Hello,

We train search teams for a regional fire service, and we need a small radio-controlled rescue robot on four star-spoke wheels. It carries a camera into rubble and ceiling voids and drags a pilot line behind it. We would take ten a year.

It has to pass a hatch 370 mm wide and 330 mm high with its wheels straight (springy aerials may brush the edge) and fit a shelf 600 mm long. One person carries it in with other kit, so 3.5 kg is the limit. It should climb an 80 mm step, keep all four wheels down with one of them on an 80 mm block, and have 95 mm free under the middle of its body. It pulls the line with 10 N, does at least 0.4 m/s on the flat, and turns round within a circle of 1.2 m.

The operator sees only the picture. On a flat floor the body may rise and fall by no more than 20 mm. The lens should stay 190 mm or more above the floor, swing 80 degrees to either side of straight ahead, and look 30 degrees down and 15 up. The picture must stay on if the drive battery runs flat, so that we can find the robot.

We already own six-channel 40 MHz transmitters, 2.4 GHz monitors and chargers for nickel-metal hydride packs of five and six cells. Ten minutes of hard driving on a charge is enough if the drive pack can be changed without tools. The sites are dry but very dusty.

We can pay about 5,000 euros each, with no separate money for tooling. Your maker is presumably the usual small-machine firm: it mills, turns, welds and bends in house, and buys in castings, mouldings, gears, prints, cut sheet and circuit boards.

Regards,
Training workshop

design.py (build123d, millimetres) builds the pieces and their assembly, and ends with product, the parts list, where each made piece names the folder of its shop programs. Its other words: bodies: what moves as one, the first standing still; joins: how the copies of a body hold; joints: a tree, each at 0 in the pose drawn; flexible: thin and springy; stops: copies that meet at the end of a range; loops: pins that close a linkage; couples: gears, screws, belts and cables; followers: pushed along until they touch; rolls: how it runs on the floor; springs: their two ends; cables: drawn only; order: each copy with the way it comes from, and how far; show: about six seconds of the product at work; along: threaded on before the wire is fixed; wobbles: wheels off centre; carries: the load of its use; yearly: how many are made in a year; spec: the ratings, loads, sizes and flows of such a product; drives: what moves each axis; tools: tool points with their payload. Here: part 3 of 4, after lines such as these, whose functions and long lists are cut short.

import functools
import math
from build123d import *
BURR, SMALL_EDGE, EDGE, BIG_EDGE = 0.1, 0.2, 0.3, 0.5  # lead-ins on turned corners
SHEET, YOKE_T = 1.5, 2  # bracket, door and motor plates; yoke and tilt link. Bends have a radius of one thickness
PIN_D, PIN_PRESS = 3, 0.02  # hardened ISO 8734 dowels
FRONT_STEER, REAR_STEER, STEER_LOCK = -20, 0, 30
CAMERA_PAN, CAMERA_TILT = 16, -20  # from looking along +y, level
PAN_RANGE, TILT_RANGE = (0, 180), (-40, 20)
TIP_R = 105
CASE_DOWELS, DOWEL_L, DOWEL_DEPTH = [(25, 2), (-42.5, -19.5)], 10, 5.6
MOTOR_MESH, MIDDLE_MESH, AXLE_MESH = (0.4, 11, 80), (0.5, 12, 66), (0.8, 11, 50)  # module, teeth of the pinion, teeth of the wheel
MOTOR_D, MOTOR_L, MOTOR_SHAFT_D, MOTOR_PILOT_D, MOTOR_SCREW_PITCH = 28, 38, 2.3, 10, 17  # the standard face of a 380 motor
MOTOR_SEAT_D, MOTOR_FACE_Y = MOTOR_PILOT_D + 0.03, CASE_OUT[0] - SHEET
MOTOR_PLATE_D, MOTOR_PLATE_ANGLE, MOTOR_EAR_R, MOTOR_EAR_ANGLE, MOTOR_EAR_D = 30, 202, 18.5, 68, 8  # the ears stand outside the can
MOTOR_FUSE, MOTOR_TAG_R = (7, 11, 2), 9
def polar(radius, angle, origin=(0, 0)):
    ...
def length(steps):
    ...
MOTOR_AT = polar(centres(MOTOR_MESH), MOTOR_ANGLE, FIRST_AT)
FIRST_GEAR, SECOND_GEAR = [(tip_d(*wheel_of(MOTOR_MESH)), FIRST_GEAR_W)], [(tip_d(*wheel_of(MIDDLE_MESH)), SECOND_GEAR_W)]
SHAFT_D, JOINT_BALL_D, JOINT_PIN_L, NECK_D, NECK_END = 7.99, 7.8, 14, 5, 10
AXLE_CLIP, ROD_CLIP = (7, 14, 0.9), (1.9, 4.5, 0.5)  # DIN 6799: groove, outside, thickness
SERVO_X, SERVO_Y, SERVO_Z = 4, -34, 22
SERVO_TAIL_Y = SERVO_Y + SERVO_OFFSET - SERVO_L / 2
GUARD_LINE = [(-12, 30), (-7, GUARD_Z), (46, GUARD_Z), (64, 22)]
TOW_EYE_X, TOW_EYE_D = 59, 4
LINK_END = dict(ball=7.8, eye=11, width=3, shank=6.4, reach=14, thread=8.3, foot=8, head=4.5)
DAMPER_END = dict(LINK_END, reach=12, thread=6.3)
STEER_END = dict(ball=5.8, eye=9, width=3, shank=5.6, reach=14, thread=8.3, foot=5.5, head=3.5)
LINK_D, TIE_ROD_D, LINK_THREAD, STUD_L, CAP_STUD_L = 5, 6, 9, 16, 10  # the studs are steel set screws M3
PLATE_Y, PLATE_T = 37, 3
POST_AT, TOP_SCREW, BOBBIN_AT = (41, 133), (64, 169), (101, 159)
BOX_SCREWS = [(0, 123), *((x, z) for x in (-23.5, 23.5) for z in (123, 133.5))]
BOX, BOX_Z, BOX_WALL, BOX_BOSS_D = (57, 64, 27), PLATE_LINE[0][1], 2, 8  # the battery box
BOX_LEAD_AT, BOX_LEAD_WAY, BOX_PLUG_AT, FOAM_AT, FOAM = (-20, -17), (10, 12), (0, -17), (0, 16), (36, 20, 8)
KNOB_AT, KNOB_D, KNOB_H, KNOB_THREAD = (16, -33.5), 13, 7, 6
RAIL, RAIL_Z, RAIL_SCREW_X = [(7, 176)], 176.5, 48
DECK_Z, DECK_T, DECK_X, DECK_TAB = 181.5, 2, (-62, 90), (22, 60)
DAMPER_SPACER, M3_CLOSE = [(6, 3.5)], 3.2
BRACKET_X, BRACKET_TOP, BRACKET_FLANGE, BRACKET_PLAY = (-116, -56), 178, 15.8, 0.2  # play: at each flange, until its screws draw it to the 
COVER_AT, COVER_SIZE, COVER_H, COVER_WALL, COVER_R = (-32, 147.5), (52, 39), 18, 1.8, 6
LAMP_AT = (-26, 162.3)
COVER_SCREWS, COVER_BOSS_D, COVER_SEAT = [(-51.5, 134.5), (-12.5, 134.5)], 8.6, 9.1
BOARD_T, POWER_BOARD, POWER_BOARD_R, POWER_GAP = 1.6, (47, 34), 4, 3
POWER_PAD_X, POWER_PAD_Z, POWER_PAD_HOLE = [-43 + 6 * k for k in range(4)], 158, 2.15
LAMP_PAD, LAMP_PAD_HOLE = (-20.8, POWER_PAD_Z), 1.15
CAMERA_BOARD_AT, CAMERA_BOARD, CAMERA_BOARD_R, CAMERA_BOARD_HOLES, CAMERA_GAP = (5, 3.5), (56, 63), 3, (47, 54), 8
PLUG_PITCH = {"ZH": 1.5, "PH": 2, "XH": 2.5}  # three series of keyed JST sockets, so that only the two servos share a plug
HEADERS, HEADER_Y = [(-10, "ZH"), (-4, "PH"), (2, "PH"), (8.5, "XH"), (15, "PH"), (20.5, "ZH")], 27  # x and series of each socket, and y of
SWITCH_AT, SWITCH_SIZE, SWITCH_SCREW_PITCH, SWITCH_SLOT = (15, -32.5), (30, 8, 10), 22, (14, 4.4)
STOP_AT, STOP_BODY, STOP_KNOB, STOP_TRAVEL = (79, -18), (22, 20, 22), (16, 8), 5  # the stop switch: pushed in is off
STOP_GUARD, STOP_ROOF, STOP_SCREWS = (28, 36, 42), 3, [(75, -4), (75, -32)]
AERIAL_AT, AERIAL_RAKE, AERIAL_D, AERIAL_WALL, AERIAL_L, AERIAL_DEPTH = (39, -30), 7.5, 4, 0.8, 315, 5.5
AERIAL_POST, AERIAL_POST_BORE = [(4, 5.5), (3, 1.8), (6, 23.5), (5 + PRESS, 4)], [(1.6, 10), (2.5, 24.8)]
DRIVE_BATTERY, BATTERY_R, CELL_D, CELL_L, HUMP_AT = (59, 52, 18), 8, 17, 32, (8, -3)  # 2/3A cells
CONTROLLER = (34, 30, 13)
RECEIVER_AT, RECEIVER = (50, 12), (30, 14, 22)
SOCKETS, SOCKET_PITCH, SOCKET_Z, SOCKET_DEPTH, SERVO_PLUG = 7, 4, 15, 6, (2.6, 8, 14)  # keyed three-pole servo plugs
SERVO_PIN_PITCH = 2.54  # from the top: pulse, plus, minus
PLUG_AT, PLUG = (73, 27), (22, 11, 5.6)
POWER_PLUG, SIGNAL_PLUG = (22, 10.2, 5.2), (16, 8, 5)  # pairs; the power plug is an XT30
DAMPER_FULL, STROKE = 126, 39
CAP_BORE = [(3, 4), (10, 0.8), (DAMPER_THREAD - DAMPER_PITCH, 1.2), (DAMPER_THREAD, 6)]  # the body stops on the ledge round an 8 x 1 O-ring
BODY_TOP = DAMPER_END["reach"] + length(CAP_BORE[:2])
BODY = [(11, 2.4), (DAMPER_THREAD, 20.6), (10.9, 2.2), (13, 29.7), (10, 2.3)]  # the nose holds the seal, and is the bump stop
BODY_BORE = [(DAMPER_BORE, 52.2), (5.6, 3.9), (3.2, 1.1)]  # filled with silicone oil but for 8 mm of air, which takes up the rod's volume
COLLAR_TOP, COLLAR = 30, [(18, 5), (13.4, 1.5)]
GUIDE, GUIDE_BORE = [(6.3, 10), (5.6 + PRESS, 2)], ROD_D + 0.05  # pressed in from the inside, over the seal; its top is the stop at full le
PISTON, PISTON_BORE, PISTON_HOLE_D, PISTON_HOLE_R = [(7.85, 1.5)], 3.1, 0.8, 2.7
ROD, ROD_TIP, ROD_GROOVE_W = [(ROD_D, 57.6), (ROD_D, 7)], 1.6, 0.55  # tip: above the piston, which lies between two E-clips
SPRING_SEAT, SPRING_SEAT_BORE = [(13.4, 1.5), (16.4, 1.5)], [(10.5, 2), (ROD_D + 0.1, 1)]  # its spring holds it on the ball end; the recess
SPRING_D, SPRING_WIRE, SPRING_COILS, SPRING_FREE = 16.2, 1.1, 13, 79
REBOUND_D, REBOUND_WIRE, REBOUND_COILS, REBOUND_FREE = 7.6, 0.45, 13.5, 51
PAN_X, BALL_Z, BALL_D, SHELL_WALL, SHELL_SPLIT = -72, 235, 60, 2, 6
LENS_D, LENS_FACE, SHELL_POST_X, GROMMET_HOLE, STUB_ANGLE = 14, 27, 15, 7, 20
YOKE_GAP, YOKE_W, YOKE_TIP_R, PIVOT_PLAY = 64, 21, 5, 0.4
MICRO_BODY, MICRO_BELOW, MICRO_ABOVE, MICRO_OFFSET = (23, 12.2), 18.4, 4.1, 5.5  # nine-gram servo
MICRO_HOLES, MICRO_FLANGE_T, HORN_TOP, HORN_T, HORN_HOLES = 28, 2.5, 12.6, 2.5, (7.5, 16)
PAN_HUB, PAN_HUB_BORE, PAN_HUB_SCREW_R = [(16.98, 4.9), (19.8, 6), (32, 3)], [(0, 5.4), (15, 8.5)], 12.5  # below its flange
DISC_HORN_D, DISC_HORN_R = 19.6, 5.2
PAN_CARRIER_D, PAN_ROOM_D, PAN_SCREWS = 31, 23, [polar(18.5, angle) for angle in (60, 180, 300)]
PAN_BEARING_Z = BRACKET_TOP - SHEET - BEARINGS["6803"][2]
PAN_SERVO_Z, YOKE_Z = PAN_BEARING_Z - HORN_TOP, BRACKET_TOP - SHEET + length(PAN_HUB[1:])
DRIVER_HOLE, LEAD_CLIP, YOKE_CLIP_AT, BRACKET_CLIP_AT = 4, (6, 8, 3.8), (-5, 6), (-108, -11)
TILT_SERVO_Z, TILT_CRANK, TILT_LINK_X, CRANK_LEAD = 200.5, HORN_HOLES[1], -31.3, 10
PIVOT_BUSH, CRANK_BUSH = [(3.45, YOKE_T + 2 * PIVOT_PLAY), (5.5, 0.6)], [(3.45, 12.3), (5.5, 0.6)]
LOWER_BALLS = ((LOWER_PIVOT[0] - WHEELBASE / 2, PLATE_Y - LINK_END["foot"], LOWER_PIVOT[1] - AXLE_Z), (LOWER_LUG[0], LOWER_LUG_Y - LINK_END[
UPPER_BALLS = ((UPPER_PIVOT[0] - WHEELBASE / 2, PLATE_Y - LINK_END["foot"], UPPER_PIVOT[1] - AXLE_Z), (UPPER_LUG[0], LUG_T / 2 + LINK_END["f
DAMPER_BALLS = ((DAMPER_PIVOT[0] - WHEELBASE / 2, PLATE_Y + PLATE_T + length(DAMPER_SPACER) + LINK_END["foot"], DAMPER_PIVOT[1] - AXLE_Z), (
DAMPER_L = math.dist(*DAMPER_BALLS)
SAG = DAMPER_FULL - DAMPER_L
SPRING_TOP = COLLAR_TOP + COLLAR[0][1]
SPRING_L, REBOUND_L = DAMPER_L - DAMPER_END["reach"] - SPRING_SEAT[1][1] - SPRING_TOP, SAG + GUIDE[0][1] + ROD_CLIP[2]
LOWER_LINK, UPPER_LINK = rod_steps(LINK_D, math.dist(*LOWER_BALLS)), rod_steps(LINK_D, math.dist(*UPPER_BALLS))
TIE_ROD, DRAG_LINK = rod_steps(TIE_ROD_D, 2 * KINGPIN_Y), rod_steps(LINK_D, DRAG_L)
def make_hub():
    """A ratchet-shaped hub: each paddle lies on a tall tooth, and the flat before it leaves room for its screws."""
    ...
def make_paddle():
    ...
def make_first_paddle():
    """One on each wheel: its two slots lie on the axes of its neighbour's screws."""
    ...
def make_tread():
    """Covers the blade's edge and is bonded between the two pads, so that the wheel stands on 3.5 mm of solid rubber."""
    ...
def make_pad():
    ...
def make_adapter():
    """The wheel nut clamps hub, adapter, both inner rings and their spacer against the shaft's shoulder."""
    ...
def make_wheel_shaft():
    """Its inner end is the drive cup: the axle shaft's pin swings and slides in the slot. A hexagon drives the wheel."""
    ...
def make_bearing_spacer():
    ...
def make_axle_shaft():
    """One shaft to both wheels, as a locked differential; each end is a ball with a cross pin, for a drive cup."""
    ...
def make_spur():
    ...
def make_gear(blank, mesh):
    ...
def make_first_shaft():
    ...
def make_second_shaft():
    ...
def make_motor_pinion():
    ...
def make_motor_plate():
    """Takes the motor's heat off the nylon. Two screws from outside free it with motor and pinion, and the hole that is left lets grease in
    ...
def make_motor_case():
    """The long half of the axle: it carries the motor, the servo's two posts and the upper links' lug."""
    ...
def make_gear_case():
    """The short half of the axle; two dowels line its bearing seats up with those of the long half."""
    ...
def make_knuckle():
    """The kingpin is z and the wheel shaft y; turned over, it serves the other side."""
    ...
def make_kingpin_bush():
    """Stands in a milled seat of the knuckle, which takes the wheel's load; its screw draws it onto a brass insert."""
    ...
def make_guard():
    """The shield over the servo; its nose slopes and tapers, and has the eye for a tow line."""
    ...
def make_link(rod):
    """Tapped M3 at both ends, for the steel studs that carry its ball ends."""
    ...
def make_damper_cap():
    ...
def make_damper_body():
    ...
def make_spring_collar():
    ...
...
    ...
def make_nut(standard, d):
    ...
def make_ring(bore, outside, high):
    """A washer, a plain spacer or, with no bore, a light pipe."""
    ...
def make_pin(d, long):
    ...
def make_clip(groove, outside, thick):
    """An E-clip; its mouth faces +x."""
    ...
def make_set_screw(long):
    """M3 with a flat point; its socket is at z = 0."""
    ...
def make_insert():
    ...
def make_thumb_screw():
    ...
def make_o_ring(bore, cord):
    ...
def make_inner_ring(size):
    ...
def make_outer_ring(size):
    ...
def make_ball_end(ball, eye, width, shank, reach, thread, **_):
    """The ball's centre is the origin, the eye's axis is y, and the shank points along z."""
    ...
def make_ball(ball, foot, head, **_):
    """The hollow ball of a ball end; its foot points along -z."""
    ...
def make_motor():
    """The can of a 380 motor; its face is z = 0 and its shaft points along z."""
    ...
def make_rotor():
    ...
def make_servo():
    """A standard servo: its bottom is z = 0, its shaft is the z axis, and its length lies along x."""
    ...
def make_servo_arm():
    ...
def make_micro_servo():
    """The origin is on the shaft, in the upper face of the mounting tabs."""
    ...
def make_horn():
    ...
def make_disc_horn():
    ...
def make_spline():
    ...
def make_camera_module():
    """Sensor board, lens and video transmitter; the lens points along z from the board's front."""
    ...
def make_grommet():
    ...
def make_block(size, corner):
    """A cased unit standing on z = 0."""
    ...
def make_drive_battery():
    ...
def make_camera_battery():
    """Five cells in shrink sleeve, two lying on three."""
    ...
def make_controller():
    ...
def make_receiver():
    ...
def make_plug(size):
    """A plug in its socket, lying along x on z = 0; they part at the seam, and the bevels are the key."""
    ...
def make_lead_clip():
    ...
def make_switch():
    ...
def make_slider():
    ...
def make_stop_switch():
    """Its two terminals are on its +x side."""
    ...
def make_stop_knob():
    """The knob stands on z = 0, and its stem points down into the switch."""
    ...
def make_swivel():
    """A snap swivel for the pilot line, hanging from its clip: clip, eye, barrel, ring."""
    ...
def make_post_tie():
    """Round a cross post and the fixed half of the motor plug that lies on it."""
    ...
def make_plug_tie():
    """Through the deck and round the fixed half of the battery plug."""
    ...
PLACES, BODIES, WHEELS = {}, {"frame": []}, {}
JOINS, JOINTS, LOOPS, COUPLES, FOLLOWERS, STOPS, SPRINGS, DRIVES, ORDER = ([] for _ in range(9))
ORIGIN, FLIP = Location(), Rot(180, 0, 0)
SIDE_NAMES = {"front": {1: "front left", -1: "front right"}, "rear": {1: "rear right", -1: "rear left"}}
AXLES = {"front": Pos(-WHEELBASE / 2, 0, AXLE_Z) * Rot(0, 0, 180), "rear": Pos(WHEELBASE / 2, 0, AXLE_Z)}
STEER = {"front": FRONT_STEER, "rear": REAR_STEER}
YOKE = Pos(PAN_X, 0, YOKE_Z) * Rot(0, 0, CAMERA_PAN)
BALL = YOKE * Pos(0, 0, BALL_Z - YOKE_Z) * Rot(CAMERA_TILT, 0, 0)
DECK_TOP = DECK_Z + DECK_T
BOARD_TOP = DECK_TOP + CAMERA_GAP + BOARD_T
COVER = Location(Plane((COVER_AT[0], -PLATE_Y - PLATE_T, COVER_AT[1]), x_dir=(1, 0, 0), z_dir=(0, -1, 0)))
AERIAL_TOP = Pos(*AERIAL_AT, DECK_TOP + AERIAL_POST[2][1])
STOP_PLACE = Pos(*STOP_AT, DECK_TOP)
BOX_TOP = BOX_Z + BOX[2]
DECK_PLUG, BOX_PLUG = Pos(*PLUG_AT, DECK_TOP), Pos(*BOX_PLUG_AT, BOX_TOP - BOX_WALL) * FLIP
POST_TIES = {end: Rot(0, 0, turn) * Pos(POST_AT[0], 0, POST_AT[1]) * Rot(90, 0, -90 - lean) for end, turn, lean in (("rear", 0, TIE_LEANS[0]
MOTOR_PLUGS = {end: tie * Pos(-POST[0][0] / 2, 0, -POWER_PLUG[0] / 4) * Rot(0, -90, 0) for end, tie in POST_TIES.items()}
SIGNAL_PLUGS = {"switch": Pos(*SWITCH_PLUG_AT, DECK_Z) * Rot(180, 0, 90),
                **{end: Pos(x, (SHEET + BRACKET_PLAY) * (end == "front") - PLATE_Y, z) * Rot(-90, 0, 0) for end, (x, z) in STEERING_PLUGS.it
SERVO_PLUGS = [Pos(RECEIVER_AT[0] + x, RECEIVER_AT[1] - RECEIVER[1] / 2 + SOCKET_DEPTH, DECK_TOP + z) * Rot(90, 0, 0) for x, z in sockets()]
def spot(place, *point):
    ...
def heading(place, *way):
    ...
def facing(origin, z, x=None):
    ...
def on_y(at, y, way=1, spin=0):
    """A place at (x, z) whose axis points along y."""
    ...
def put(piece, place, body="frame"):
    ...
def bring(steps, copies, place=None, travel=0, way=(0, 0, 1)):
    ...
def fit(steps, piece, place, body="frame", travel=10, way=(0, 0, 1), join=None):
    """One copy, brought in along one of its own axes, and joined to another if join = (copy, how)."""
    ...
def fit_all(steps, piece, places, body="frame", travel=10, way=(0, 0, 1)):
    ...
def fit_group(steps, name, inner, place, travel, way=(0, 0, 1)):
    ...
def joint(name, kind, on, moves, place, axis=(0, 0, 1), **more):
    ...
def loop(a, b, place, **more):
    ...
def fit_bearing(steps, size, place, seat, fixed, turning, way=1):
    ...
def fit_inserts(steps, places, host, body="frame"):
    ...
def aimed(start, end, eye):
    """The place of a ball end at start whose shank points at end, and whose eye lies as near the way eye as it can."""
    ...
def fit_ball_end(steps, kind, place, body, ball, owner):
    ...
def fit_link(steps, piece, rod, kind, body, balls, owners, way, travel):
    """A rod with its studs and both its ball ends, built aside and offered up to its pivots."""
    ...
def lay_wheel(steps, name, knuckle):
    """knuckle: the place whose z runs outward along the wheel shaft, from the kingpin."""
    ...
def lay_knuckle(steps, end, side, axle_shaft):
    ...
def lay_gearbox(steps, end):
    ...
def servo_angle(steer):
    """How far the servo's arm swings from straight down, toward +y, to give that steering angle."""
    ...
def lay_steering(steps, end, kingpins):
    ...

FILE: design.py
def lay_damper(name, other, axle, top, bottom):
    body, rod, steps = f"{name} damper", f"{name} damper rod", []
    at = aimed(spot(top), spot(bottom), heading(top))
    floor, foot = BODY_TOP + BODY_BORE[0][1], BODY_TOP + length(BODY)
    shank, piston = DAMPER_L - DAMPER_END["reach"], floor - REBOUND_L - length(PISTON)
    tube = fit(steps, "Damper body", at * Pos(0, 0, BODY_TOP), body)
    fit(steps, "O-ring 3x1.5", at * Pos(0, 0, foot - BODY_BORE[2][1] - 0.9), body, 60, (0, 0, -1))
    guide = fit(steps, "Rod guide", at * Pos(0, 0, floor - GUIDE[0][1]), body, 60, (0, 0, -1), (tube, "press"))
    rebound = fit(steps, "Rebound spring", at * Pos(0, 0, floor - REBOUND_L), body, 60, (0, 0, -1))
    inner = []
    stem = fit(inner, "Damper rod", at * Pos(0, 0, piston - ROD_TIP), rod)
    clip = fit(inner, "Piston clip", at * Pos(0, 0, piston + length(PISTON)), rod, 6, (-1, 0, 0), (stem, "snap"))
    fit(inner, "Damper piston", at * Pos(0, 0, piston), rod, 10, (0, 0, -1))
    fit(inner, "Piston clip", at * Pos(0, 0, piston - ROD_CLIP[2]), rod, 6, (-1, 0, 0), (stem, "snap"))
    fit_group(steps, rod, inner, at, 100, (0, 0, -1))
    fit(steps, "Spring collar", at * Pos(0, 0, COLLAR_TOP), body, 24, (0, 0, -1))
    fit(steps, "O-ring 8x1", at * Pos(0, 0, BODY_TOP - 0.4), body, 10, (0, 0, -1))
    fit(steps, "Damper cap", at * Pos(0, 0, DAMPER_END["reach"]), body, 12, (0, 0, -1))
    fit(steps, "Stud M3x10", at * Pos(0, 0, DAMPER_END["reach"] + CAP_BORE[0][1] - CAP_STUD_L) * FLIP, body)
    spring = fit(steps, "Damper spring", at * Pos(0, 0, SPRING_TOP), rod, 75)
    seat = fit(steps, "Spring seat", at * Pos(0, 0, shank - length(SPRING_SEAT)), rod, 14)
    fit_ball_end(steps, "Damper", at, body, top, "frame")
    fit_ball_end(steps, "Damper", at * Pos(0, 0, DAMPER_L) * FLIP, rod, bottom, axle)
    joint(f"{name} damper top", "ball", "frame", body, top)
    joint(f"{name} spring", "slide", body, rod, at * Pos(0, 0, foot), range=[round(SAG - STROKE, 2), round(SAG, 2)], after={f"{other} spring": 0}, lifted=True)
    loop(rod, axle, bottom, type="ball")
    STOPS.extend([{"joint": f"{name} spring", "at": round(SAG, 2), "between": [clip, guide]}, {"joint": f"{name} spring", "at": round(SAG - STROKE, 2), "between": [seat, tube]}])
    SPRINGS.append({"copy": spring, "from": [body, spot(at, 0, 0, SPRING_TOP)], "to": [rod, spot(at, 0, 0, SPRING_TOP + SPRING_L)]})
    SPRINGS.append({"copy": rebound, "from": [rod, spot(at, 0, 0, floor - REBOUND_L)], "to": [body, spot(at, 0, 0, floor)]})
    return steps


def lay_axle(end):
    at, axle, steps = AXLES[end], f"{end} axle", []
    axle_shaft = lay_gearbox(steps, end)

    def ball(point, side, way):
        return at * on_y((point[0], point[2]), side * point[1], side * way)

    head, outer = Pos(0, 0, LINK_END["head"]), Pos(0, 0, -LINK_END["foot"] - PLATE_T) * FLIP
    uppers, lowers, dampers = ({side: (ball(balls[0], side, ways[0]), ball(balls[1], side, ways[1])) for side in (1, -1)}
                               for balls, ways in ((UPPER_BALLS, (-1, 1)), (LOWER_BALLS, (-1, -1)), (DAMPER_BALLS, (1, 1))))
    for side, name in SIDE_NAMES[end].items():
        fit_link(steps, "Upper link", UPPER_LINK, "Link", f"{name} upper link", uppers[side], ("frame", axle), heading(at, -1, 0, 1), 40)
        fit_link(steps, "Lower link", LOWER_LINK, "Link", f"{name} lower link", lowers[side], ("frame", axle), heading(at, -1, 0, 1) if side < 0 else (0, 0, -1), 12)
        fit_group(steps, f"{name} damper", lay_damper(name, SIDE_NAMES[end][-side], axle, *dampers[side]), at, 30, (-1, 0, 0))
        fit(steps, "Screw M3x35", dampers[side][1] * head, axle, 36)
        fit(steps, "Lock nut M3", lowers[side][1] * head, axle, 5.5)
        joint(f"{name} lower link", "ball", "frame", f"{name} lower link", lowers[side][0])
        joint(f"{name} upper link", "ball", "frame", f"{name} upper link", uppers[side][0])
        loop(f"{name} upper link", axle, uppers[side][1], type="ball")
        if side > 0:
            joint(f"{end} axle", "ball", f"{name} lower link", axle, lowers[side][1])
        else:
            loop(f"{name} lower link", axle, lowers[side][1], type="ball")
    fit(steps, "Screw M3x35", uppers[-1][1] * head, axle, 36)
    fit(steps, "Lock nut M3", uppers[1][1] * head, axle)
    knuckles = {side: lay_knuckle(steps, end, side, axle_shaft) for side in (1, -1)}
    guard = lay_steering(steps, end, {side: places[0] for side, places in knuckles.items()})
    if end == "rear":
        steps.append({"put": [put("Tow swivel", at * Pos(TOW_EYE_X + 6.5, 0, GUARD_LINE[-1][1] + 2), axle)], "in_place": "opened"})
        JOINS.append(["Tow swivel-1", guard, "linked"])
    fit_group(ORDER, axle, steps, at, 80, (0, 0, -1))
    for side in (1, -1):
        for pivot in (uppers[side][0], lowers[side][0]):
            fit(ORDER, "Screw M3x20", pivot * outer, travel=22)
            fit(ORDER, "Lock nut M3", pivot * head, travel=6)
        top = dampers[side][0] * Pos(0, 0, -LINK_END["foot"] - length(DAMPER_SPACER))
        fit(ORDER, "Damper spacer", top, travel=36, way=(0, side, 0))
        fit(ORDER, "Screw M3x25", dampers[side][0] * head, travel=27)
        fit(ORDER, "Lock nut M3", top * Pos(0, 0, -PLATE_T - (SHEET + BRACKET_PLAY) * (end == "front")) * FLIP, travel=8)
    return {side: places[1] for side, places in knuckles.items()}


def lay_box():
    """Units and plugs are stuck on with double-sided tape, each plug by its fixed half only"""
    steps = []
    box = fit(steps, "Battery box", Pos(0, 0, BOX_Z))
    for side in (1, -1):
        fit_inserts(steps, [on_y(at, side * PLATE_Y, side) for at in BOX_SCREWS], box)
    fit_inserts(steps, [Pos(*KNOB_AT, BOX_Z) * FLIP], box)
    fit(steps, "Foam pad", Pos(*FOAM_AT, BOX_TOP - BOX_WALL) * FLIP, travel=30, join=(box, "glue"))
    fit(steps, "Power plug", BOX_PLUG, travel=30, join=(box, "glue"))
    fit(steps, "Speed controller", Pos(0, 0, BOX_TOP), join=(box, "glue"))
    return steps


def tie_plug(steps, piece, place, tie_piece, tie_place, host):
    plug, tie = fit(steps, piece, place, travel=6), put(tie_piece, tie_place)
    steps.append({"put": [tie], "in_place": "tied"})
    JOINS.extend([[tie, host, "tie"], [tie, plug, "tie"]])


def lay_deck():
    steps, top = [], Pos(0, 0, DECK_TOP)
    deck = fit(steps, "Deck", Pos(0, 0, DECK_Z))
    fit_all(steps, "Board spacer", [top * Pos(*at) for at in board_posts()])
    board = fit(steps, "Camera board", top * Pos(*CAMERA_BOARD_AT, CAMERA_GAP))
    fit_all(steps, "Screw M3x16", [Pos(*at, BOARD_TOP) for at in board_posts()], travel=20)
    fit_all(steps, "Lock nut M3", [Pos(*at, DECK_Z) * FLIP for at in board_posts()])
    fit(steps, "Camera battery", Pos(*HUMP_AT, BOARD_TOP), join=(board, "glue"))  # hook-and-loop tape
    slider = top * Pos(*SWITCH_AT, SWITCH_SIZE[2] - 3.95) * Pos(1.9, 0, 0)
    bring(steps, [put("Main switch", top * Pos(*SWITCH_AT)), put("Main switch slider", slider, "slider")], ORIGIN, 15)
    joint("switch", "slide", "frame", "slider", slider, (1, 0, 0), range=[-3.8, 0])
    fit_all(steps, "Screw M2x16", [top * Pos(*at, SWITCH_SIZE[2]) for at in switch_screws()], travel=20)
    fit_all(steps, "Lock nut M2", [Pos(*at, DECK_Z) * FLIP for at in switch_screws()])
    knob = STOP_PLACE * Pos(0, 0, STOP_BODY[2] + STOP_ROOF + STOP_TRAVEL + 0.5)
    bring(steps, [put("Stop switch", STOP_PLACE), put("Stop knob", knob, "stop knob")], ORIGIN, 15)
    joint("stop knob", "slide", "frame", "stop knob", knob, range=[-STOP_TRAVEL, 0])
    fit(steps, "Stop guard", STOP_PLACE, travel=45)
    fit_all(steps, "Tapping screw 2.9x9.5", [Pos(*at, DECK_Z) * FLIP for at in STOP_SCREWS], travel=12)
    tie_plug(steps, "Battery plug", DECK_PLUG, "Plug tie", DECK_PLUG * Pos(-PLUG[0] / 4, 0, 0) * Rot(0, 90, 180), deck)
    receiver = fit(steps, "Receiver", top * Pos(*RECEIVER_AT), join=(deck, "glue"))  # double-sided tape
    JOINS.extend([plug, receiver, "press"] for plug in fit_all(steps, "Servo plug", SERVO_PLUGS))
    fit(steps, "Signal plug", SIGNAL_PLUGS["switch"], join=(deck, "glue"))
    post = fit(steps, "Aerial post", top * Pos(*AERIAL_AT, -length(AERIAL_POST[:2])))
    fit(steps, "Lock nut M4", Pos(*AERIAL_AT, DECK_Z) * FLIP)
    cap = fit(steps, "Aerial cap", AERIAL_TOP, join=(post, "press"))
    fit(steps, "Aerial tube", AERIAL_TOP * aerial_seat(), join=(cap, "glue"))
    return steps


def lay_bracket():
    steps, inner, seat = [], [], Pos(PAN_X, 0, PAN_SERVO_Z)
    turned_seat = seat * Rot(0, 0, CAMERA_PAN)
    bracket = fit(steps, "Camera bracket", Pos(PAN_X, 0, BRACKET_TOP) * FLIP)
    carrier = fit(inner, "Pan carrier", seat)
    servo = [put("Micro servo", seat), put("Micro servo spline", turned_seat, "yoke")]
    bring(inner, servo, seat, 20, (0, 0, -1))
    fit_all(inner, "Tapping screw 2.2x6.5", [seat * Pos(*at, -MICRO_FLANGE_T) * FLIP for at in micro_screws()])
    fit(inner, "Disc horn", turned_seat, "yoke", 15, join=(servo[1], "press"))
    fit_bearing(inner, "6803", Pos(PAN_X, 0, PAN_BEARING_Z), carrier, "frame", "yoke")
    fit_group(steps, "pan drive", inner, seat, 20, (0, 0, -1))
    fit_all(steps, "Tapping screw 2.9x9.5", [Pos(PAN_X + x, y, BRACKET_TOP) for x, y in PAN_SCREWS], travel=12)
    hub = YOKE * Pos(0, 0, -length(PAN_HUB))
    fit(steps, "Pan hub", hub, "yoke")
    fit_all(steps, "Screw M2x8", [hub * Pos(0, side * DISC_HORN_R, PAN_HUB_BORE[0][1]) for side in (1, -1)], "yoke", 20)
    fit(steps, "Lead clip", Pos(*BRACKET_CLIP_AT, BRACKET_TOP) * Rot(0, 0, 90), join=(bracket, "glue"))
    fit(steps, "Signal plug", SIGNAL_PLUGS["front"], join=(bracket, "glue"))
    return steps, servo


def lay_chassis():
    """All that lies between the plates is built up on the near one, and the far one goes on last, so nothing is pushed into a gap."""
    plates, far = {}, []
    for side, steps in ((-1, ORDER), (1, far)):
        plates[side] = fit(steps, "Side plate", on_y((0, 0), side * (PLATE_Y + PLATE_T / 2) + PLATE_T / 2, -1))
        fit(steps, "Top rail", facing((-length(RAIL) / 2, side * (PLATE_Y + PLATE_T + RAIL[0][0] / 2), RAIL_Z), (1, 0, 0), (0, side, 0)), way=(1, 0, 0))
        fit_all(steps, "Screw M3x8", [on_y(at, side * PLATE_Y, -side) for at in both_ends((RAIL_SCREW_X, RAIL_Z))])
    fit_all(ORDER, "Lead bobbin", [on_y(at, -PLATE_Y - PLATE_T, -1) for at in both_ends(BOBBIN_AT)])
    fit_all(ORDER, "Screw M3x8", [on_y(at, -PLATE_Y) for at in both_ends(BOBBIN_AT)])
    fit(ORDER, "Signal plug", SIGNAL_PLUGS["rear"], join=(plates[-1], "glue"))
    posts = [*both_ends(POST_AT), TOP_SCREW]
    bars = fit_all(ORDER, "Cross post", [on_y(at, -PLATE_Y) for at in posts])
    fit_group(ORDER, "battery box", lay_box(), ORIGIN, 80, (0, 1, 0))
    fit_all(ORDER, "Screw M3x8", [on_y(at, -PLATE_Y - PLATE_T, -1) for at in posts + BOX_SCREWS])
    for bar, (end, tie) in zip(bars, POST_TIES.items()):
        tie_plug(ORDER, "Power plug", MOTOR_PLUGS[end], "Cable tie", tie, bar)
    fit_group(ORDER, "deck", lay_deck(), ORIGIN, 90, (0, 1, 0))
    bracket, pan_servo = lay_bracket()
    fit_group(ORDER, "camera bracket", bracket, ORIGIN, 70, (-1, 0, 0))
    fit_group(ORDER, "far side", far, ORIGIN, 20, (0, 1, 0))
    fit_all(ORDER, "Screw M3x8", [on_y(at, PLATE_Y + PLATE_T) for at in posts + BOX_SCREWS])
    for side in (1, -1):
        fit(ORDER, "Screw M3x10", on_y((-TOP_SCREW[0], TOP_SCREW[1]), side * (PLATE_Y + PLATE_T), side), travel=12)
        fit(ORDER, "Lock nut M3", on_y((-TOP_SCREW[0], TOP_SCREW[1]), side * (PLATE_Y - BRACKET_PLAY - SHEET), -side), travel=8)
    return pan_servo


def lay_electrics():
    """The battery goes in from below. The power board comes with its five leads soldered on; their ends pass the lined window, and the stop switch's lead is joined to it through the opening in its guard."""
    fit(ORDER, "Drive battery", Pos(0, 0, BOX_Z) * Rot(0, 0, 90), travel=25, way=(0, 0, -1))
    fit(ORDER, "Battery door", Pos(0, 0, BOX_Z - SHEET), travel=80, way=(0, -1, 0))
    fit(ORDER, "Thumb screw", Pos(*KNOB_AT, BOX_Z - SHEET) * FLIP)
    fit(ORDER, "Board carrier", COVER)
    fit(ORDER, "Power board", COVER * Pos(0, 0, POWER_GAP))
    cover = fit(ORDER, "Side cover", COVER, travel=20)
    fit(ORDER, "Light pipe", COVER * Pos(*on_cover(*LAMP_AT), COVER_H - 11), travel=14, join=(cover, "glue"))
    fit_all(ORDER, "Screw M3x12", [COVER * Pos(*on_cover(*at), COVER_SEAT) for at in COVER_SCREWS], travel=24)


def lay_camera(pan):
    steps = []
    yoke = fit(steps, "Camera yoke", YOKE, "yoke")
    fit(steps, "Lead clip", YOKE * Pos(*YOKE_CLIP_AT, YOKE_T), "yoke", join=(yoke, "glue"))
    seat = YOKE * facing((MICRO_FLANGE_T - YOKE_GAP / 2, 0, TILT_SERVO_Z - YOKE_Z), (1, 0, 0), (0, 0, -1))
    crank = seat * Rot(0, 0, 90 + 180 + CRANK_LEAD + CAMERA_TILT)
    tilt = [put("Micro servo", seat, "yoke"), put("Micro servo spline", crank, "tilt crank")]
    bring(steps, tilt, seat, 20)
    fit_all(steps, "Screw M2x5", [seat * Pos(*at) for at in micro_screws()], "yoke")
    fit(steps, "Servo horn", crank, "tilt crank", join=(tilt[1], "press"))
    fit(steps, "Screw M2x4", crank * Pos(0, 0, HORN_TOP), "tilt crank")
    fit_group(ORDER, "yoke", steps, YOKE, 20)
    fit_all(ORDER, "Screw M3x6", [YOKE * Pos(side * PAN_HUB_SCREW_R, 0, YOKE_T) for side in (1, -1)], "yoke")
    steps = []
    shell = fit(steps, "Camera rear shell", BALL, "camera")
    front = BALL * on_y((0, 0), SHELL_SPLIT)
    fit(steps, "Camera grommet", BALL * on_y((0, 0), 3.2 - BALL_D / 2, -1), "camera", join=(shell, "press"))
    fit(steps, "Camera module", front, "camera", 20)
    fit(steps, "Camera front shell", BALL, "camera", 30, (0, 1, 0))
    fit_all(steps, "Tapping screw 2.2x9.5", [front * Pos(side * SHELL_POST_X, 0, 3) for side in (1, -1)], "camera", 30)
    fit_group(ORDER, "camera", steps, BALL, 50, (0, 1, 0.5))
    pins = [BALL * facing((TILT_LINK_X + YOKE_T + PIVOT_PLAY, *crank_pin()), (-1, 0, 0)), crank * Pos(TILT_CRANK, 0, HORN_TOP - HORN_T) * FLIP]
    y, z = polar(TILT_CRANK, 180 + CRANK_LEAD + CAMERA_TILT)
    fit(ORDER, "Tilt link", YOKE * facing((TILT_LINK_X, y, z + (BALL_Z + TILT_SERVO_Z) / 2 - YOKE_Z), (1, 0, 0), (0, 0, 1)), "tilt link", 20, (0, 1, 0))
    for place in (pins[0], *(BALL * facing((side * (YOKE_GAP / 2 - PIVOT_PLAY), 0, 0), (side, 0, 0)) for side in (1, -1))):
        fit(ORDER, "Pivot bush", place, "camera")
        fit(ORDER, "Tapping screw 2.2x9.5", place * Pos(0, 0, length(PIVOT_BUSH)), "camera", 12)
    fit(ORDER, "Crank bush", pins[1], "tilt crank", 12)
    fit(ORDER, "Screw M2x16", pins[1] * Pos(0, 0, length(CRANK_BUSH)), "tilt crank", 14)
    swing = [limit - CAMERA_TILT for limit in TILT_RANGE]
    joint("camera pan", "hinge", "frame", "yoke", YOKE, range=[limit - CAMERA_PAN for limit in PAN_RANGE])
    joint("camera tilt", "hinge", "yoke", "tilt crank", crank * Pos(0, 0, MICRO_ABOVE + 2), range=swing)
    joint("camera pivot", "hinge", "yoke", "camera", BALL, (1, 0, 0), range=swing)
    joint("tilt link", "hinge", "tilt crank", "tilt link", pins[1] * Pos(0, 0, CRANK_BUSH[0][1] - 1))
    loop("tilt link", "camera", pins[0] * Pos(0, 0, 1))
    DRIVES.extend({"joint": name, "by": by, "rated": 0.06, "peak": 0.18, "speed": 500} for name, by in (("camera pan", pan), ("camera tilt", tilt)))


lay_camera(lay_chassis())

for end, wheel_seats in [(end, lay_axle(end)) for end in AXLES]:
    for side, wheel_seat in wheel_seats.items():
        lay_wheel(ORDER, SIDE_NAMES[end][side], wheel_seat)
lay_electrics()


# ---------------------------------------------------------------- wiring
# Drive rail, 7.2 V, 16 A at most (2 x 5.5 A for the motors and 5 A for the radio rail): drive battery, plug in its box, power board (20 A fuse),
#   stop switch, plug on the deck, two-channel speed controller, in 1.5 mm2 wire and 20 A plugs.
# Motors: each has its own channel, limited to 5.5 A and shorted at neutral as a brake, its own plug and 1 mm2 pair, the rear one reversed.
#   A resettable fuse on its tag holds the rated 2.5 A, and cuts off a jammed motor. Capacitors in its end cap keep the brushes' noise from the receiver.
# Radio rail, 6 V 5 A, from the controller by two 0.34 mm2 leads with 3 A plugs: receiver, and through it the two steering servos (2.5 A each at stall).
#   The receiver's spare socket feeds the power board's pilot lamp, which returns by the drive rail's minus and so goes out with the main switch.
# Camera rail, 6 V 1.3 A: camera battery, camera board (2 A resettable fuse), second pole of the main switch, the two micro servos (0.6 A each
#   at stall), whose pulses come from the receiver, and the board's 5 V regulator for the camera (0.1 A).
#   On the board the receiver has a three-pole ZH plug, each servo a three-pole PH, the battery a two-pole XH, the switch a two-pole PH and the camera a two-pole ZH.
#   For the receiver's pulses of 1 to 2 ms the pan servo is programmed to turn 180 degrees, and the tilt servo 60.
# The main switch's first pole is the controller's on/off lead, which stops the motors and the radio rail; the plug on the deck isolates the
#   drive battery, and is where it is charged, with the stop knob pulled out. Without a radio signal the receiver's fail-safe stops the motors. The servos sense their own angle.

RED, ORANGE, BROWN, GREY, SOOT = "#d8401c plastic", "#e8741e plastic", "#3c2418 plastic", "#8a8c86 plastic", "black rubber"
SERVO_CORES, PAIR = (ORANGE, RED, BROWN), (RED, SOOT)  # pulse, plus and minus
THIN_D, SERVO_LEAD_D, MOTOR_LEAD_D, MAIN_LEAD_D = 1.1, 1.4, 2.2, 2.6  # cores of 0.14, 0.34, 1 and 1.5 mm2
EAST, WEST, NORTH, SOUTH, RISE, FALL = (1, 0, 0), (-1, 0, 0), (0, 1, 0), (0, -1, 0), (0, 0, 1), (0, 0, -1)
FRAMES = {"frame": ORIGIN, "yoke": YOKE, "camera": BALL, **{f"{end} axle": place for end, place in AXLES.items()}}
CABLES = []


def lead(d, cores, start, *route, end, flat=(0, 0, 0)):
    """route: bodies' names, each followed by points in that body's frame; start and end: the lead's way at its terminals.
    Several cores lie side by side: along flat at the start, and from there without twist."""
    body, points = "frame", []
    for item in route:
        if isinstance(item, str):
            body = item
        else:
            points.append((body, Vector(spot(FRAMES[body], *item))))
    first = FRAMES[points[0][0]]
    legs = [(b - a).normalized() for (_, a), (_, b) in zip(points, points[1:])]
    ways = [way.normalized() for way in (Vector(heading(first, *start)), *(a + b for a, b in zip(legs, legs[1:])), Vector(heading(FRAMES[body], *end)))]
    sides = [Vector(heading(first, *flat))]
    for before, way in zip(ways, ways[1:]):
        sides.append(sides[-1] - (before + way) * sides[-1].dot(way) / (1 + before.dot(way)))
    for k, finish in enumerate(cores):
        shift = d * (k - (len(cores) - 1) / 2)
        CABLES.append({"d": d, "finish": finish, "through": [[on, [round(v, 2) for v in at + side * shift], [round(v, 3) for v in way]] for (on, at), way, side in zip(points, ways, sides)]})


def coil(start, end, radius, turns):
    """Points round a lead that is wound into a spring."""
    place, long = aimed(start, end, (0, 1, 0)), math.dist(start, end)
    return [spot(place, *polar(radius, 90 * k), long * k / (4 * turns)) for k in range(4 * turns + 1)]


def pad(k):
    return POWER_PAD_X[k], -PLATE_Y - PLATE_T - POWER_GAP, POWER_PAD_Z


def behind_pad(k):
    return POWER_PAD_X[k], 2 - PLATE_Y, POWER_PAD_Z


def header(k, above=0, pin=2):
    x, series = HEADERS[k]
    return x, HEADER_Y + (pin - 2) * PLUG_PITCH[series], BOARD_TOP + above


def terminal(place, size, way, aside=0):
    """Where a lead leaves a plug pair, at its +x or -x end."""
    return spot(place, way * size[0] / 2, aside, size[2] / 2)


def socket(k, pin=2):
    return spot(SERVO_PLUGS[k], 0, (2 - pin) * SERVO_PIN_PITCH, SERVO_PLUG[2])


CONTROLLER_X, CONTROLLER_Y, CONTROLLER_Z = CONTROLLER[0] / 2, CONTROLLER[1] / 2, BOX_TOP + 6
FRONT_COIL = coil((-118, -30, 156), (-142, -30, 132), 6, 3)
PACK_LOOP_R = 10
PACK_LOOP = [spot(BOX_PLUG, *polar(PACK_LOOP_R, angle, (POWER_PLUG[0] / 2, -PACK_LOOP_R)), POWER_PLUG[2] / 2) for angle in range(-90, 90, 30)]

# Battery to its plug and the fuse, fuse round the tail to the stop switch and the plug on the deck, and on to the controller
# The pack's own lead lies in a loop on top of it, so that it is plugged and unplugged with the pack outside the box.
lead(MAIN_LEAD_D, PAIR, (0, -1, 0.6), (-22, 26, 134), (-19, 3, 138), (-7, -2, 139), *PACK_LOOP, terminal(BOX_PLUG, POWER_PLUG, 1), end=WEST, flat=EAST)
lead(MAIN_LEAD_D, [RED], WEST, terminal(BOX_PLUG, POWER_PLUG, -1, -2.5), (-20, -14.5, 143), (-28, -15, 151), (-40, -23, 157), behind_pad(0), pad(0), end=SOUTH)
lead(MAIN_LEAD_D, [SOOT], WEST, terminal(BOX_PLUG, POWER_PLUG, -1, 2.5), (-20, -19.5, 143), (-27, -20, 151), (-35, -26, 157), behind_pad(1), pad(1), end=SOUTH)
lead(MAIN_LEAD_D, [SOOT], NORTH, pad(2), behind_pad(2), (-24, -21, 161), (0, -15, 163), (60, -11, 162), (85, -8, 164), (99, 6, 172), (99, 22, 182), terminal(DECK_PLUG, PLUG, 1, 2.5), end=WEST)
lead(MAIN_LEAD_D, [RED], NORTH, pad(3), behind_pad(3), (-19, -24, 160), (0, -19, 162), (60, -15, 162), (98, -15, 164), (113, -19, 179), (107, -21, 192),
     terminal(STOP_PLACE, STOP_BODY, 1, -3.5), end=WEST)
lead(MAIN_LEAD_D, [RED], EAST, terminal(STOP_PLACE, STOP_BODY, 1, 3.5), (103, -12, 194), (108, 5, 190), (97, 21, 189),
     terminal(DECK_PLUG, PLUG, 1, -2.5), end=WEST)
lead(MAIN_LEAD_D, PAIR, WEST, terminal(DECK_PLUG, PLUG, -1), (51, 26.5, 183), (45, 23, 168), (32, 12, 153), (CONTROLLER_X, 9, CONTROLLER_Z), end=WEST, flat=NORTH)

# The controller's on/off lead, with a plug under the deck's tail
lead(THIN_D, PAIR, EAST, (CONTROLLER_X, 3, CONTROLLER_Z), (36, 4, 156), (54, 9, 174), (76, 18, 177), terminal(SIGNAL_PLUGS["switch"], SIGNAL_PLUG, -1), end=SOUTH, flat=NORTH)
lead(THIN_D, PAIR, SOUTH, terminal(SIGNAL_PLUGS["switch"], SIGNAL_PLUG, 1), (76, -22, 178), (52, -25, 176), (28, -23, 172), (14, -29, 172), (11, SWITCH_AT[1], 179), (11, SWITCH_AT[1], DECK_TOP),
     end=RISE, flat=EAST)

# Motors: each plug is tied to a cross post, and the loop beyond it has slack for the axle's whole drop and roll
for end, turn in (("rear", ORIGIN), ("front", Rot(0, 0, 180))):
    outward, inward = heading(turn, *SOUTH), heading(turn, *NORTH)
    lead(MOTOR_LEAD_D, (SOOT, SOOT), outward, *(spot(turn, *at) for at in ((10, -CONTROLLER_Y, CONTROLLER_Z), (21, -27, 149), (36, -22, 145))), terminal(MOTOR_PLUGS[end], POWER_PLUG, 1),
         end=inward, flat=EAST)
    for side, tag in ((1, polar(MOTOR_TAG_R + MOTOR_FUSE[0] / 2, MOTOR_PLATE_ANGLE, MOTOR_AT)), (-1, polar(MOTOR_TAG_R + 2, MOTOR_PLATE_ANGLE - 45, MOTOR_AT))):
        lead(MOTOR_LEAD_D, [SOOT], inward, terminal(MOTOR_PLUGS[end], POWER_PLUG, -1, 2.5 * side), *(spot(turn, x, y, z - 1.2 * side) for x, y, z in ((52, 29, 137), (70, 27, 133), (81, 8, 122))),
             f"{end} axle", (-76, -20, 2 - 2 * side), (-62, -37, -10 - 2 * side), (tag[0], MOTOR_FACE_Y - MOTOR_L - 1, tag[1]), end=(1, 0.1, -0.4))

# Receiver: throttle and supply from the controller, the steering servos by a plug at each end of the chassis, the camera's pulses, the pilot lamp, the aerial
lead(SERVO_LEAD_D, SERVO_CORES, SOUTH, socket(3), (52, -12, 193), (52, -13, 183), (46, -9, 170), (32, -3, 154), (CONTROLLER_X, -3, CONTROLLER_Z), end=WEST, flat=FALL)
lead(SERVO_LEAD_D, SERVO_CORES[1:], SOUTH, socket(4), (56, -11, 193), (55, -12, 183), (49, -8, 168), (34, -8, 153), (CONTROLLER_X, -9, CONTROLLER_Z), end=WEST, flat=FALL)
lead(SERVO_LEAD_D, SERVO_CORES, SOUTH, socket(5), (58, -14, 194), (54, -18, 182), (63, -28, 175), terminal(SIGNAL_PLUGS["rear"], SIGNAL_PLUG, -1), end=EAST, flat=FALL)
lead(SERVO_LEAD_D, SERVO_CORES, EAST, terminal(SIGNAL_PLUGS["rear"], SIGNAL_PLUG, 1), (105, -37, 172), (111, -42, 163), (128, -36, 169), (145, -33, 159),
     "rear axle", (-15, -45, 40), (-4, -55, 27), (5, -53, 22.5), (SERVO_X + 4, SERVO_TAIL_Y, SERVO_Z), end=NORTH, flat=FALL)
lead(SERVO_LEAD_D, SERVO_CORES, SOUTH, socket(2), (48, -12, 193), (47, -13, 183), (34, -12, 174), (-20, -12, 174), (-55, -25, 172), (-90, -26, 171), terminal(SIGNAL_PLUGS["front"], SIGNAL_PLUG, 1),
     end=WEST, flat=FALL)
lead(SERVO_LEAD_D, SERVO_CORES, WEST, terminal(SIGNAL_PLUGS["front"], SIGNAL_PLUG, -1), (-138, -30, 168), (-141, -19, 165), (-129, -17, 162), *FRONT_COIL[1:7],
     "front axle", *(spot(AXLES["front"].inverse(), *at) for at in FRONT_COIL[7:]), (-14, 14, 42), (-10, -20, 43), (-4, -48, 35), (4, -55, 26), (SERVO_X + 4, SERVO_TAIL_Y, SERVO_Z), end=NORTH, flat=FALL)
lead(THIN_D, [ORANGE], SOUTH, socket(0, 1), (38, -9, 206), (39, -4, 212), (33, 20, 213), (8, 30, 215), (-6, 28, 210), header(0, 9, 1), header(0, 0, 1), end=FALL)
lead(THIN_D, [BROWN], SOUTH, socket(0, 3), (39, -11, 205), (40, -3, 213), (34, 20, 214), (8, 31, 216), (-7, 29, 211), header(0, 9), header(0), end=FALL)
lead(THIN_D, [ORANGE], SOUTH, socket(1, 1), (44, -11, 207), (47, -3, 215), (38, 22, 215), (8, 33, 218), (-8, 31, 212), header(0, 9, 3), header(0, 0, 3), end=FALL)
lead(SERVO_LEAD_D, [RED], SOUTH, socket(6), (61, -11, 194), (58, -15, 183), (52, -19, 171), (36, -21, 164), (5, -24, 158), (-14, -27, 157), (LAMP_PAD[0], 2 - PLATE_Y, LAMP_PAD[1]),
     (LAMP_PAD[0], -PLATE_Y - PLATE_T - POWER_GAP, LAMP_PAD[1]), end=SOUTH)
lead(0.9, [GREY], WEST, (RECEIVER_AT[0] - RECEIVER[0] / 2, 10, 187), (-10, -8, 187), (-25, -21, 189), (-23, -25, 203), (-4, -24, 210), (16, -23, 201), (37, -20, 195), (46, -18, 184), (46, -20, 170),
     (42, -27, 165), (*AERIAL_AT, 172), (*AERIAL_AT, 178), (*AERIAL_AT, 209), *(spot(AERIAL_TOP * aerial_seat(), 0, 0, z) for z in (1, 12, AERIAL_L - 2)), end=heading(aerial_seat()))

# Camera board: pan servo, tilt servo, battery, switch and camera
lead(THIN_D, SERVO_CORES, WEST, (PAN_X - MICRO_OFFSET - MICRO_BODY[0] / 2, 0, PAN_SERVO_Z - 14.5), (-97, 5, 152), (-90, 18, 165), (-68, 25, 170), (-48, 23, 171), (-38, 21, 180), (-34, 20, 188), (-24, 18, 198),
     (-12, 18, 208), (-5, 22, 209), header(1, 10), header(1), end=FALL, flat=SOUTH)
# The tilt servo's lead stays inside the circle of the servo's back. Between a clip on the yoke's base and one on the bracket it lies free,
# below all that turns, in a bow that is 15 mm longer than either end of the pan needs.
ON_YOKE, ON_BRACKET = YOKE_T + LEAD_CLIP[2] / 2, BRACKET_TOP + LEAD_CLIP[2] / 2
lead(THIN_D, SERVO_CORES, RISE, "yoke", (-44, 0, 32), (-44, -5, 37), (-44, -10, 32), (-43, -10, 13), (-42, -3, 6), (-39, 9, 5.5), (-33, 14, 5), (-26, 10, 4), (-18, 6, ON_YOKE), (-9, 6, ON_YOKE),
     (-2, 6, ON_YOKE), (5, 12, ON_YOKE), (3, 24, -1), "frame", (BRACKET_CLIP_AT[0], -7, ON_BRACKET), (BRACKET_CLIP_AT[0], -15, ON_BRACKET), (-99, -31, 180.5), (-80, -34, 182), (-62, -34, 184.6),
     (-40, -33, 185), (-26, -32, 190), (-15, -31, 198), (2, -29, 200), (20, -26, 198), (33, -23, 202), (35, -6, 213), (33, 10, 211), (26, 19, 210), (10, 23, 212), header(2, 10), header(2),
     end=FALL, flat=EAST)
lead(SERVO_LEAD_D, [RED], NORTH, (10, HUMP_AT[1] + CELL_L / 2, 214), (9, 21, 212), header(3, 10, 1), header(3, 0, 1), end=FALL)
lead(SERVO_LEAD_D, [SOOT], NORTH, (6, HUMP_AT[1] + CELL_L / 2, 217), (7, 23, 215), header(3, 11), header(3), end=FALL)
lead(THIN_D, PAIR, RISE, header(4), header(4, 10), (24, 32, 211), (38, 31, 204), (43, 28, 190), (42, 26, 178), (32, 5, 169), (25, -20, 167), (20, -30, 170), (19, SWITCH_AT[1], 178),
     (19, SWITCH_AT[1], DECK_TOP), end=RISE, flat=NORTH)
lead(3, [SOOT], SOUTH, "camera", (0, -3, 0), (0, -33, 0), "frame", (-53, -46, 243), (-38, -52, 242), (-23, -45, 248), (-14, -28, 257), (-18, -20, 270), (-27, -30, 268), (-26, -40, 250), (-13, -38, 230),
     (10, -31, 221), (35, -22, 225), (49, -14, 236), (53, -8, 252), (43, -2, 266), (27, 3, 267), (10, 10, 251), (12, 18, 230), header(5, 14), header(5), end=FALL)
lead(1, [SOOT], RISE, "camera", (0, -2, 11), (0, *polar(22, 90 + STUB_ANGLE)), (0, *polar(31, 90 + STUB_ANGLE)), "frame", (-79, -2, 273), (-97, 0, 282), end=(-1, 0, 0.35))


def copies(piece, shape):
    return [place * shape for place in PLACES[piece]]


if __name__ == "__main__":
    assembly = Compound(children=[
        *copies("Star hub", make_hub()),  # Star hub
        *copies("Paddle", make_paddle()),  # Paddle
        *copies("First paddle", make_first_paddle()),  # First paddle
        *copies("Paddle pad", make_pad()),  # Paddle pad
        *copies("Paddle tread", make_tread()),  # Paddle tread
        *copies("Hex adapter", make_adapter()),  # Hex adapter
        *copies("Wheel shaft", make_wheel_shaft()),  # Wheel shaft
        *copies("Bearing spacer", make_bearing_spacer()),  # Bearing spacer
        *copies("Axle shaft", make_axle_shaft()),  # Axle shaft
        *copies("Spur gear", make_spur()),  # Spur gear
        *copies("First gear wheel", make_gear(FIRST_GEAR, MOTOR_MESH)),  # First gear wheel
        *copies("Second gear wheel", make_gear(SECOND_GEAR, MIDDLE_MESH)),  # Second gear wheel
        *copies("First pinion shaft", make_first_shaft()),  # First pinion shaft
        *copies("Second pinion shaft", make_second_shaft()),  # Second pinion shaft
        *copies("Motor pinion", make_motor_pinion()),  # Motor pinion
        *copies("Motor plate", make_motor_plate()),  # Motor plate
        *copies("Motor case", make_motor_case()),  # Motor case
        *copies("Gear case", make_gear_case()),  # Gear case
        *copies("Knuckle", make_knuckle()),  # Knuckle
        *copies("Kingpin bush", make_kingpin_bush()),  # Kingpin bush
        *copies("Axle guard", make_guard()),  # Axle guard
        *copies("Tie rod", make_link(TIE_ROD)),  # Tie rod
        *copies("Drag link", make_link(DRAG_LINK)),  # Drag link
        *copies("Lower link", make_link(LOWER_LINK)),  # Lower link
        *copies("Upper link", make_link(UPPER_LINK)),  # Upper link
        *copies("Damper cap", make_damper_cap()),  # Damper cap
        *copies("Damper body", make_damper_body()),  # Damper body
        *copies("Spring collar", make_spring_collar()),  # Spring collar
        *copies("Rod guide", make_rod_guide()),  # Rod guide
        *copies("Damper rod", make_damper_rod()),  # Damper rod
        *copies("Damper piston", make_piston()),  # Damper piston
        *copies("Spring seat", make_spring_seat()),  # Spring seat
        *copies("Damper spring", make_spring(SPRING_D, SPRING_WIRE, SPRING_L)),  # Damper spring
        *copies("Rebound spring", make_spring(REBOUND_D, REBOUND_WIRE, REBOUND_L)),  # Rebound spring
        *copies("Damper spacer", make_damper_spacer()),  # Damper spacer
        *copies("Side plate", make_side_plate()),  # Side plate
        *copies("Cross post", make_post()),  # Cross post
        *copies("Top rail", make_rail()),  # Top rail
        *copies("Battery box", make_battery_box()),  # Battery box
        *copies("Battery door", make_battery_door()),  # Battery door
        *copies("Camera bracket", make_camera_bracket()),  # Camera bracket
        *copies("Deck", make_deck()),  # Deck
        *copies("Stop guard", make_stop_guard()),  # Stop guard
        *copies("Lead bobbin", make_bobbin()),  # Lead bobbin
        *copies("Side cover", make_side_cover()),  # Side cover
        *copies("Board carrier", make_board_carrier()),  # Board carrier
        *copies("Power board", make_power_board()),  # Power board
        *copies("Camera board", make_camera_board()),  # Camera board
        *copies("Aerial post", make_aerial_post()),  # Aerial post
        *copies("Aerial cap", make_aerial_cap()),  # Aerial cap
        *copies("Aerial tube", make_aerial_tube()),  # Aerial tube
        *copies("Pan carrier", make_pan_carrier()),  # Pan carrier
        *copies("Pan hub", make_pan_hub()),  # Pan hub
        *copies("Camera yoke", make_yoke()),  # Camera yoke
        *copies("Camera rear shell", make_rear_shell()),  # Camera rear shell
        *copies("Camera front shell", make_front_shell()),  # Camera front shell
        *copies("Tilt link", make_tilt_link()),  # Tilt link
        *copies("Pivot bush", make_pivot_bush()),  # Pivot bush
        *copies("Crank bush", make_crank_bush()),  # Crank bush
        *copies("Screw M3x6", make_screw("ISO7380", 3, 6)),  # Screw M3x6
        *copies("Screw M3x8", make_screw("ISO7380", 3, 8)),  # Screw M3x8
        *copies("Screw M3x10", make_screw("ISO7380", 3, 10)),  # Screw M3x10
        *copies("Screw M3x12", make_screw("ISO7380", 3, 12)),  # Screw M3x12
        *copies("Screw M3x14", make_screw("ISO7380", 3, 14)),  # Screw M3x14
        *copies("Screw M3x16", make_screw("ISO7380", 3, 16)),  # Screw M3x16
        *copies("Screw M3x20", make_screw("ISO7380", 3, 20)),  # Screw M3x20
        *copies("Screw M3x25", make_screw("ISO7380", 3, 25)),  # Screw M3x25
        *copies("Screw M3x30", make_screw("ISO7380", 3, 30)),  # Screw M3x30
        *copies("Screw M3x35", make_screw("ISO4762", 3, 35)),  # Screw M3x35
        *copies("Screw M2.5x5", make_screw("ISO4762", 2.5, 5)),  # Screw M2.5x5
        *copies("Screw M2x4", make_screw("ISO7045", 2, 4)),  # Screw M2x4
        *copies("Screw M2x5", make_screw("ISO7045", 2, 5)),  # Screw M2x5
        *copies("Screw M2x8", make_screw("ISO7045", 2, 8)),  # Screw M2x8
        *copies("Screw M2x16", make_screw("ISO7045", 2, 16)),  # Screw M2x16
        *copies("Set screw M3x3", make_set_screw(3)),  # Set screw M3x3
        *copies("Stud M3x10", make_set_screw(CAP_STUD_L)),  # Stud M3x10
        *copies("Stud M3x16", make_set_screw(STUD_L)),  # Stud M3x16
        *copies("Tapping screw 2.9x13", make_screw("TAPPING", 2.9, 13)),  # Tapping screw 2.9x13
        *copies("Tapping screw 2.9x9.5", make_screw("TAPPING", 2.9, 9.5)),  # Tapping screw 2.9x9.5
        *copies("Tapping screw 2.2x9.5", make_screw("TAPPING", 2.2, 9.5)),  # Tapping screw 2.2x9.5
        *copies("Tapping screw 2.2x6.5", make_screw("TAPPING", 2.2, 6.5)),  # Tapping screw 2.2x6.5
        *copies("Thumb screw", make_thumb_screw()),  # Thumb screw
        *copies("Lock nut M2", make_nut("ISO10511", 2)),  # Lock nut M2
        *copies("Lock nut M3", make_nut("ISO10511", 3)),  # Lock nut M3
        *copies("Lock nut M4", make_nut("ISO10511", 4)),  # Lock nut M4
        *copies("Lock nut M5", make_nut("ISO10511", 5)),  # Lock nut M5
        *copies("Washer M5", make_ring(5.3, 10, 1)),  # Washer M5
        *copies("Insert M3", make_insert()),  # Insert M3
        *copies("Pin 3x10", make_pin(PIN_D, DOWEL_L)),  # Pin 3x10
        *copies("Pin 3x14", make_pin(PIN_D, JOINT_PIN_L)),  # Pin 3x14
        *copies("E-clip", make_clip(*AXLE_CLIP)),  # E-clip
        *copies("Piston clip", make_clip(*ROD_CLIP)),  # Piston clip
        *copies("O-ring 3x1.5", make_o_ring(3, 1.5)),  # O-ring 3x1.5
        *copies("O-ring 8x1", make_o_ring(8, 1)),  # O-ring 8x1
        *copies("Bearing 684 outer ring", make_outer_ring("684")),  # Bearing 684 outer ring
        *copies("Bearing 684 inner ring", make_inner_ring("684")),  # Bearing 684 inner ring
        *copies("Bearing 688 outer ring", make_outer_ring("688")),  # Bearing 688 outer ring
        *copies("Bearing 688 inner ring", make_inner_ring("688")),  # Bearing 688 inner ring
        *copies("Bearing 6803 outer ring", make_outer_ring("6803")),  # Bearing 6803 outer ring
        *copies("Bearing 6803 inner ring", make_inner_ring("6803")),  # Bearing 6803 inner ring
        *copies("Link end", make_ball_end(**LINK_END)),  # Link end
        *copies("Link ball", make_ball(**LINK_END)),  # Link ball
        *copies("Damper end", make_ball_end(**DAMPER_END)),  # Damper end
        *copies("Damper ball", make_ball(**DAMPER_END)),  # Damper ball
        *copies("Steering end", make_ball_end(**STEER_END)),  # Steering end
        *copies("Steering ball", make_ball(**STEER_END)),  # Steering ball
        *copies("Motor", make_motor()),  # Motor
        *copies("Motor rotor", make_rotor()),  # Motor rotor
        *copies("Motor fuse", make_block(MOTOR_FUSE, 3)),  # Motor fuse
        *copies("Steering servo", make_servo()),  # Steering servo
        *copies("Steering servo arm", make_servo_arm()),  # Steering servo arm
        *copies("Micro servo", make_micro_servo()),  # Micro servo
        *copies("Micro servo spline", make_spline()),  # Micro servo spline
        *copies("Servo horn", make_horn()),  # Servo horn
        *copies("Disc horn", make_disc_horn()),  # Disc horn
        *copies("Camera module", make_camera_module()),  # Camera module
        *copies("Camera grommet", make_grommet()),  # Camera grommet
        *copies("Drive battery", make_drive_battery()),  # Drive battery
        *copies("Camera battery", make_camera_battery()),  # Camera battery
        *copies("Foam pad", make_block(FOAM, 2)),  # Foam pad
        *copies("Cable tie", make_post_tie()),  # Cable tie
        *copies("Plug tie", make_plug_tie()),  # Plug tie
        *copies("Lead clip", make_lead_clip()),  # Lead clip
        *copies("Battery plug", make_plug(PLUG)),  # Battery plug
        *copies("Power plug", make_plug(POWER_PLUG)),  # Power plug
        *copies("Signal plug", make_plug(SIGNAL_PLUG)),  # Signal plug
        *copies("Servo plug", make_block(SERVO_PLUG, BIG_EDGE)),  # Servo plug
        *copies("Speed controller", make_controller()),  # Speed controller
        *copies("Receiver", make_receiver()),  # Receiver
        *copies("Main switch", make_switch()),  # Main switch
        *copies("Main switch slider", make_slider()),  # Main switch slider
        *copies("Stop switch", make_stop_switch()),  # Stop switch
        *copies("Stop knob", make_stop_knob()),  # Stop knob
        *copies("Board spacer", make_ring(3.2, 6, CAMERA_GAP)),  # Board spacer
        *copies("Light pipe", make_ring(0, 3, 11.5)),  # Light pipe
        *copies("Tow swivel", make_swivel()),  # Tow swivel
    ])

BLUE, DARK, BLACK, SILVER = "#1634b8 anodised aluminium", "#1c1c1e anodised aluminium", "black plastic", "#c9cbcf paint"
LINK_UNIT, STEER_UNIT = "ball end M3 with 7.8 mm high-angle ball", "ball end M3 with 5.8 mm ball"
DAMPER_UNIT = "short ball end M3 with 7.8 mm high-angle ball"
MOTOR_UNIT = "brushed DC motor 380, 7.2 V, 11000 rpm, 58 mN m at 9.5 A stall, with built-in suppression capacitors"
SERVO_UNIT = "metal-gear servo 40 x 20 x 38, 6 V, 1.3 N m, with 24 mm arm"
MICRO_UNIT = "digital metal-gear micro servo 23 x 12 x 27, 6 V, 0.18 N m, travel programmable to 180 degrees for pulses of 1 to 2 ms"
SWITCH_UNIT = "two-pole slide switch 3 A 30 V, screws 22 apart"
STOP_UNIT = "push-pull switch 20 A 12 V DC, pushed in for off, sealed against dust, with red 16 mm knob"


def tapped(d, pitch, start, end):
    return {"male": False, "d": d, "pitch": pitch, "from": list(start), "to": list(end)}


def shank_thread(reach, thread, **_):
    return tapped(3, 0.5, (0, 0, reach), (0, 0, reach - thread))


def scene(seconds, front, pan, tilt, rear=REAR_STEER, roll=0, twist=0):
    turn = math.degrees(roll / TIP_R)
    move = {"front drive": round(turn), "rear drive": -round(turn), "camera pan": pan - CAMERA_PAN, "camera tilt": tilt - CAMERA_TILT}
    for end, angle in (("front", front), ("rear", rear)):
        move[f"{end} steering"] = round(servo_angle(angle) - servo_angle(STEER[end]), 1)
        move.update({f"{name} spring": -twist * (side > 0) for side, name in SIDE_NAMES[end].items()})
    return {"move": move, "seconds": seconds}


product = {
    "name": "Star-wheel rescue robot",
    "yearly": 10,
    "pieces": {
        "Star hub": {"folder": "hub", "material": "aluminium 6061-T6", "finish": "aluminium"},
        "Paddle": {"folder": "paddle", "material": "aluminium 7075-T6", "finish": "#1d1713 anodised aluminium"},
        "First paddle": {"folder": "first_paddle", "material": "aluminium 7075-T6", "finish": "#1d1713 anodised aluminium"},
        "Paddle pad": {"folder": "pad", "material": "rubber CR", "finish": "#2e2e2c rubber"},
        "Paddle tread": {"folder": "tread", "material": "rubber CR", "finish": "#2e2e2c rubber"},
        "Hex adapter": {"folder": "adapter", "material": "aluminium 7075-T6", "finish": "aluminium"},
        "Wheel shaft": {"folder": "wheel_shaft", "material": "case-hardening steel 16MnCr5", "finish": "blackened steel"},
        "Bearing spacer": {"folder": "bearing_spacer", "material": "aluminium 7075-T6", "finish": "aluminium"},
        "Axle shaft": {"folder": "axle_shaft", "material": "alloy steel 42CrMo4", "finish": "blackened steel"},
        "Spur gear": {"folder": "spur", "material": "alloy steel 42CrMo4", "finish": "steel"},
        "First gear wheel": {"folder": "first_gear", "material": "steel C45", "finish": "steel"},
        "Second gear wheel": {"folder": "second_gear", "material": "alloy steel 42CrMo4", "finish": "steel"},
        "First pinion shaft": {"folder": "first_shaft", "material": "case-hardening steel 16MnCr5", "finish": "steel"},
        "Second pinion shaft": {"folder": "second_shaft", "material": "case-hardening steel 16MnCr5", "finish": "steel"},
        "Motor pinion": {"folder": "motor_pinion", "material": "alloy steel 42CrMo4", "finish": "steel"},
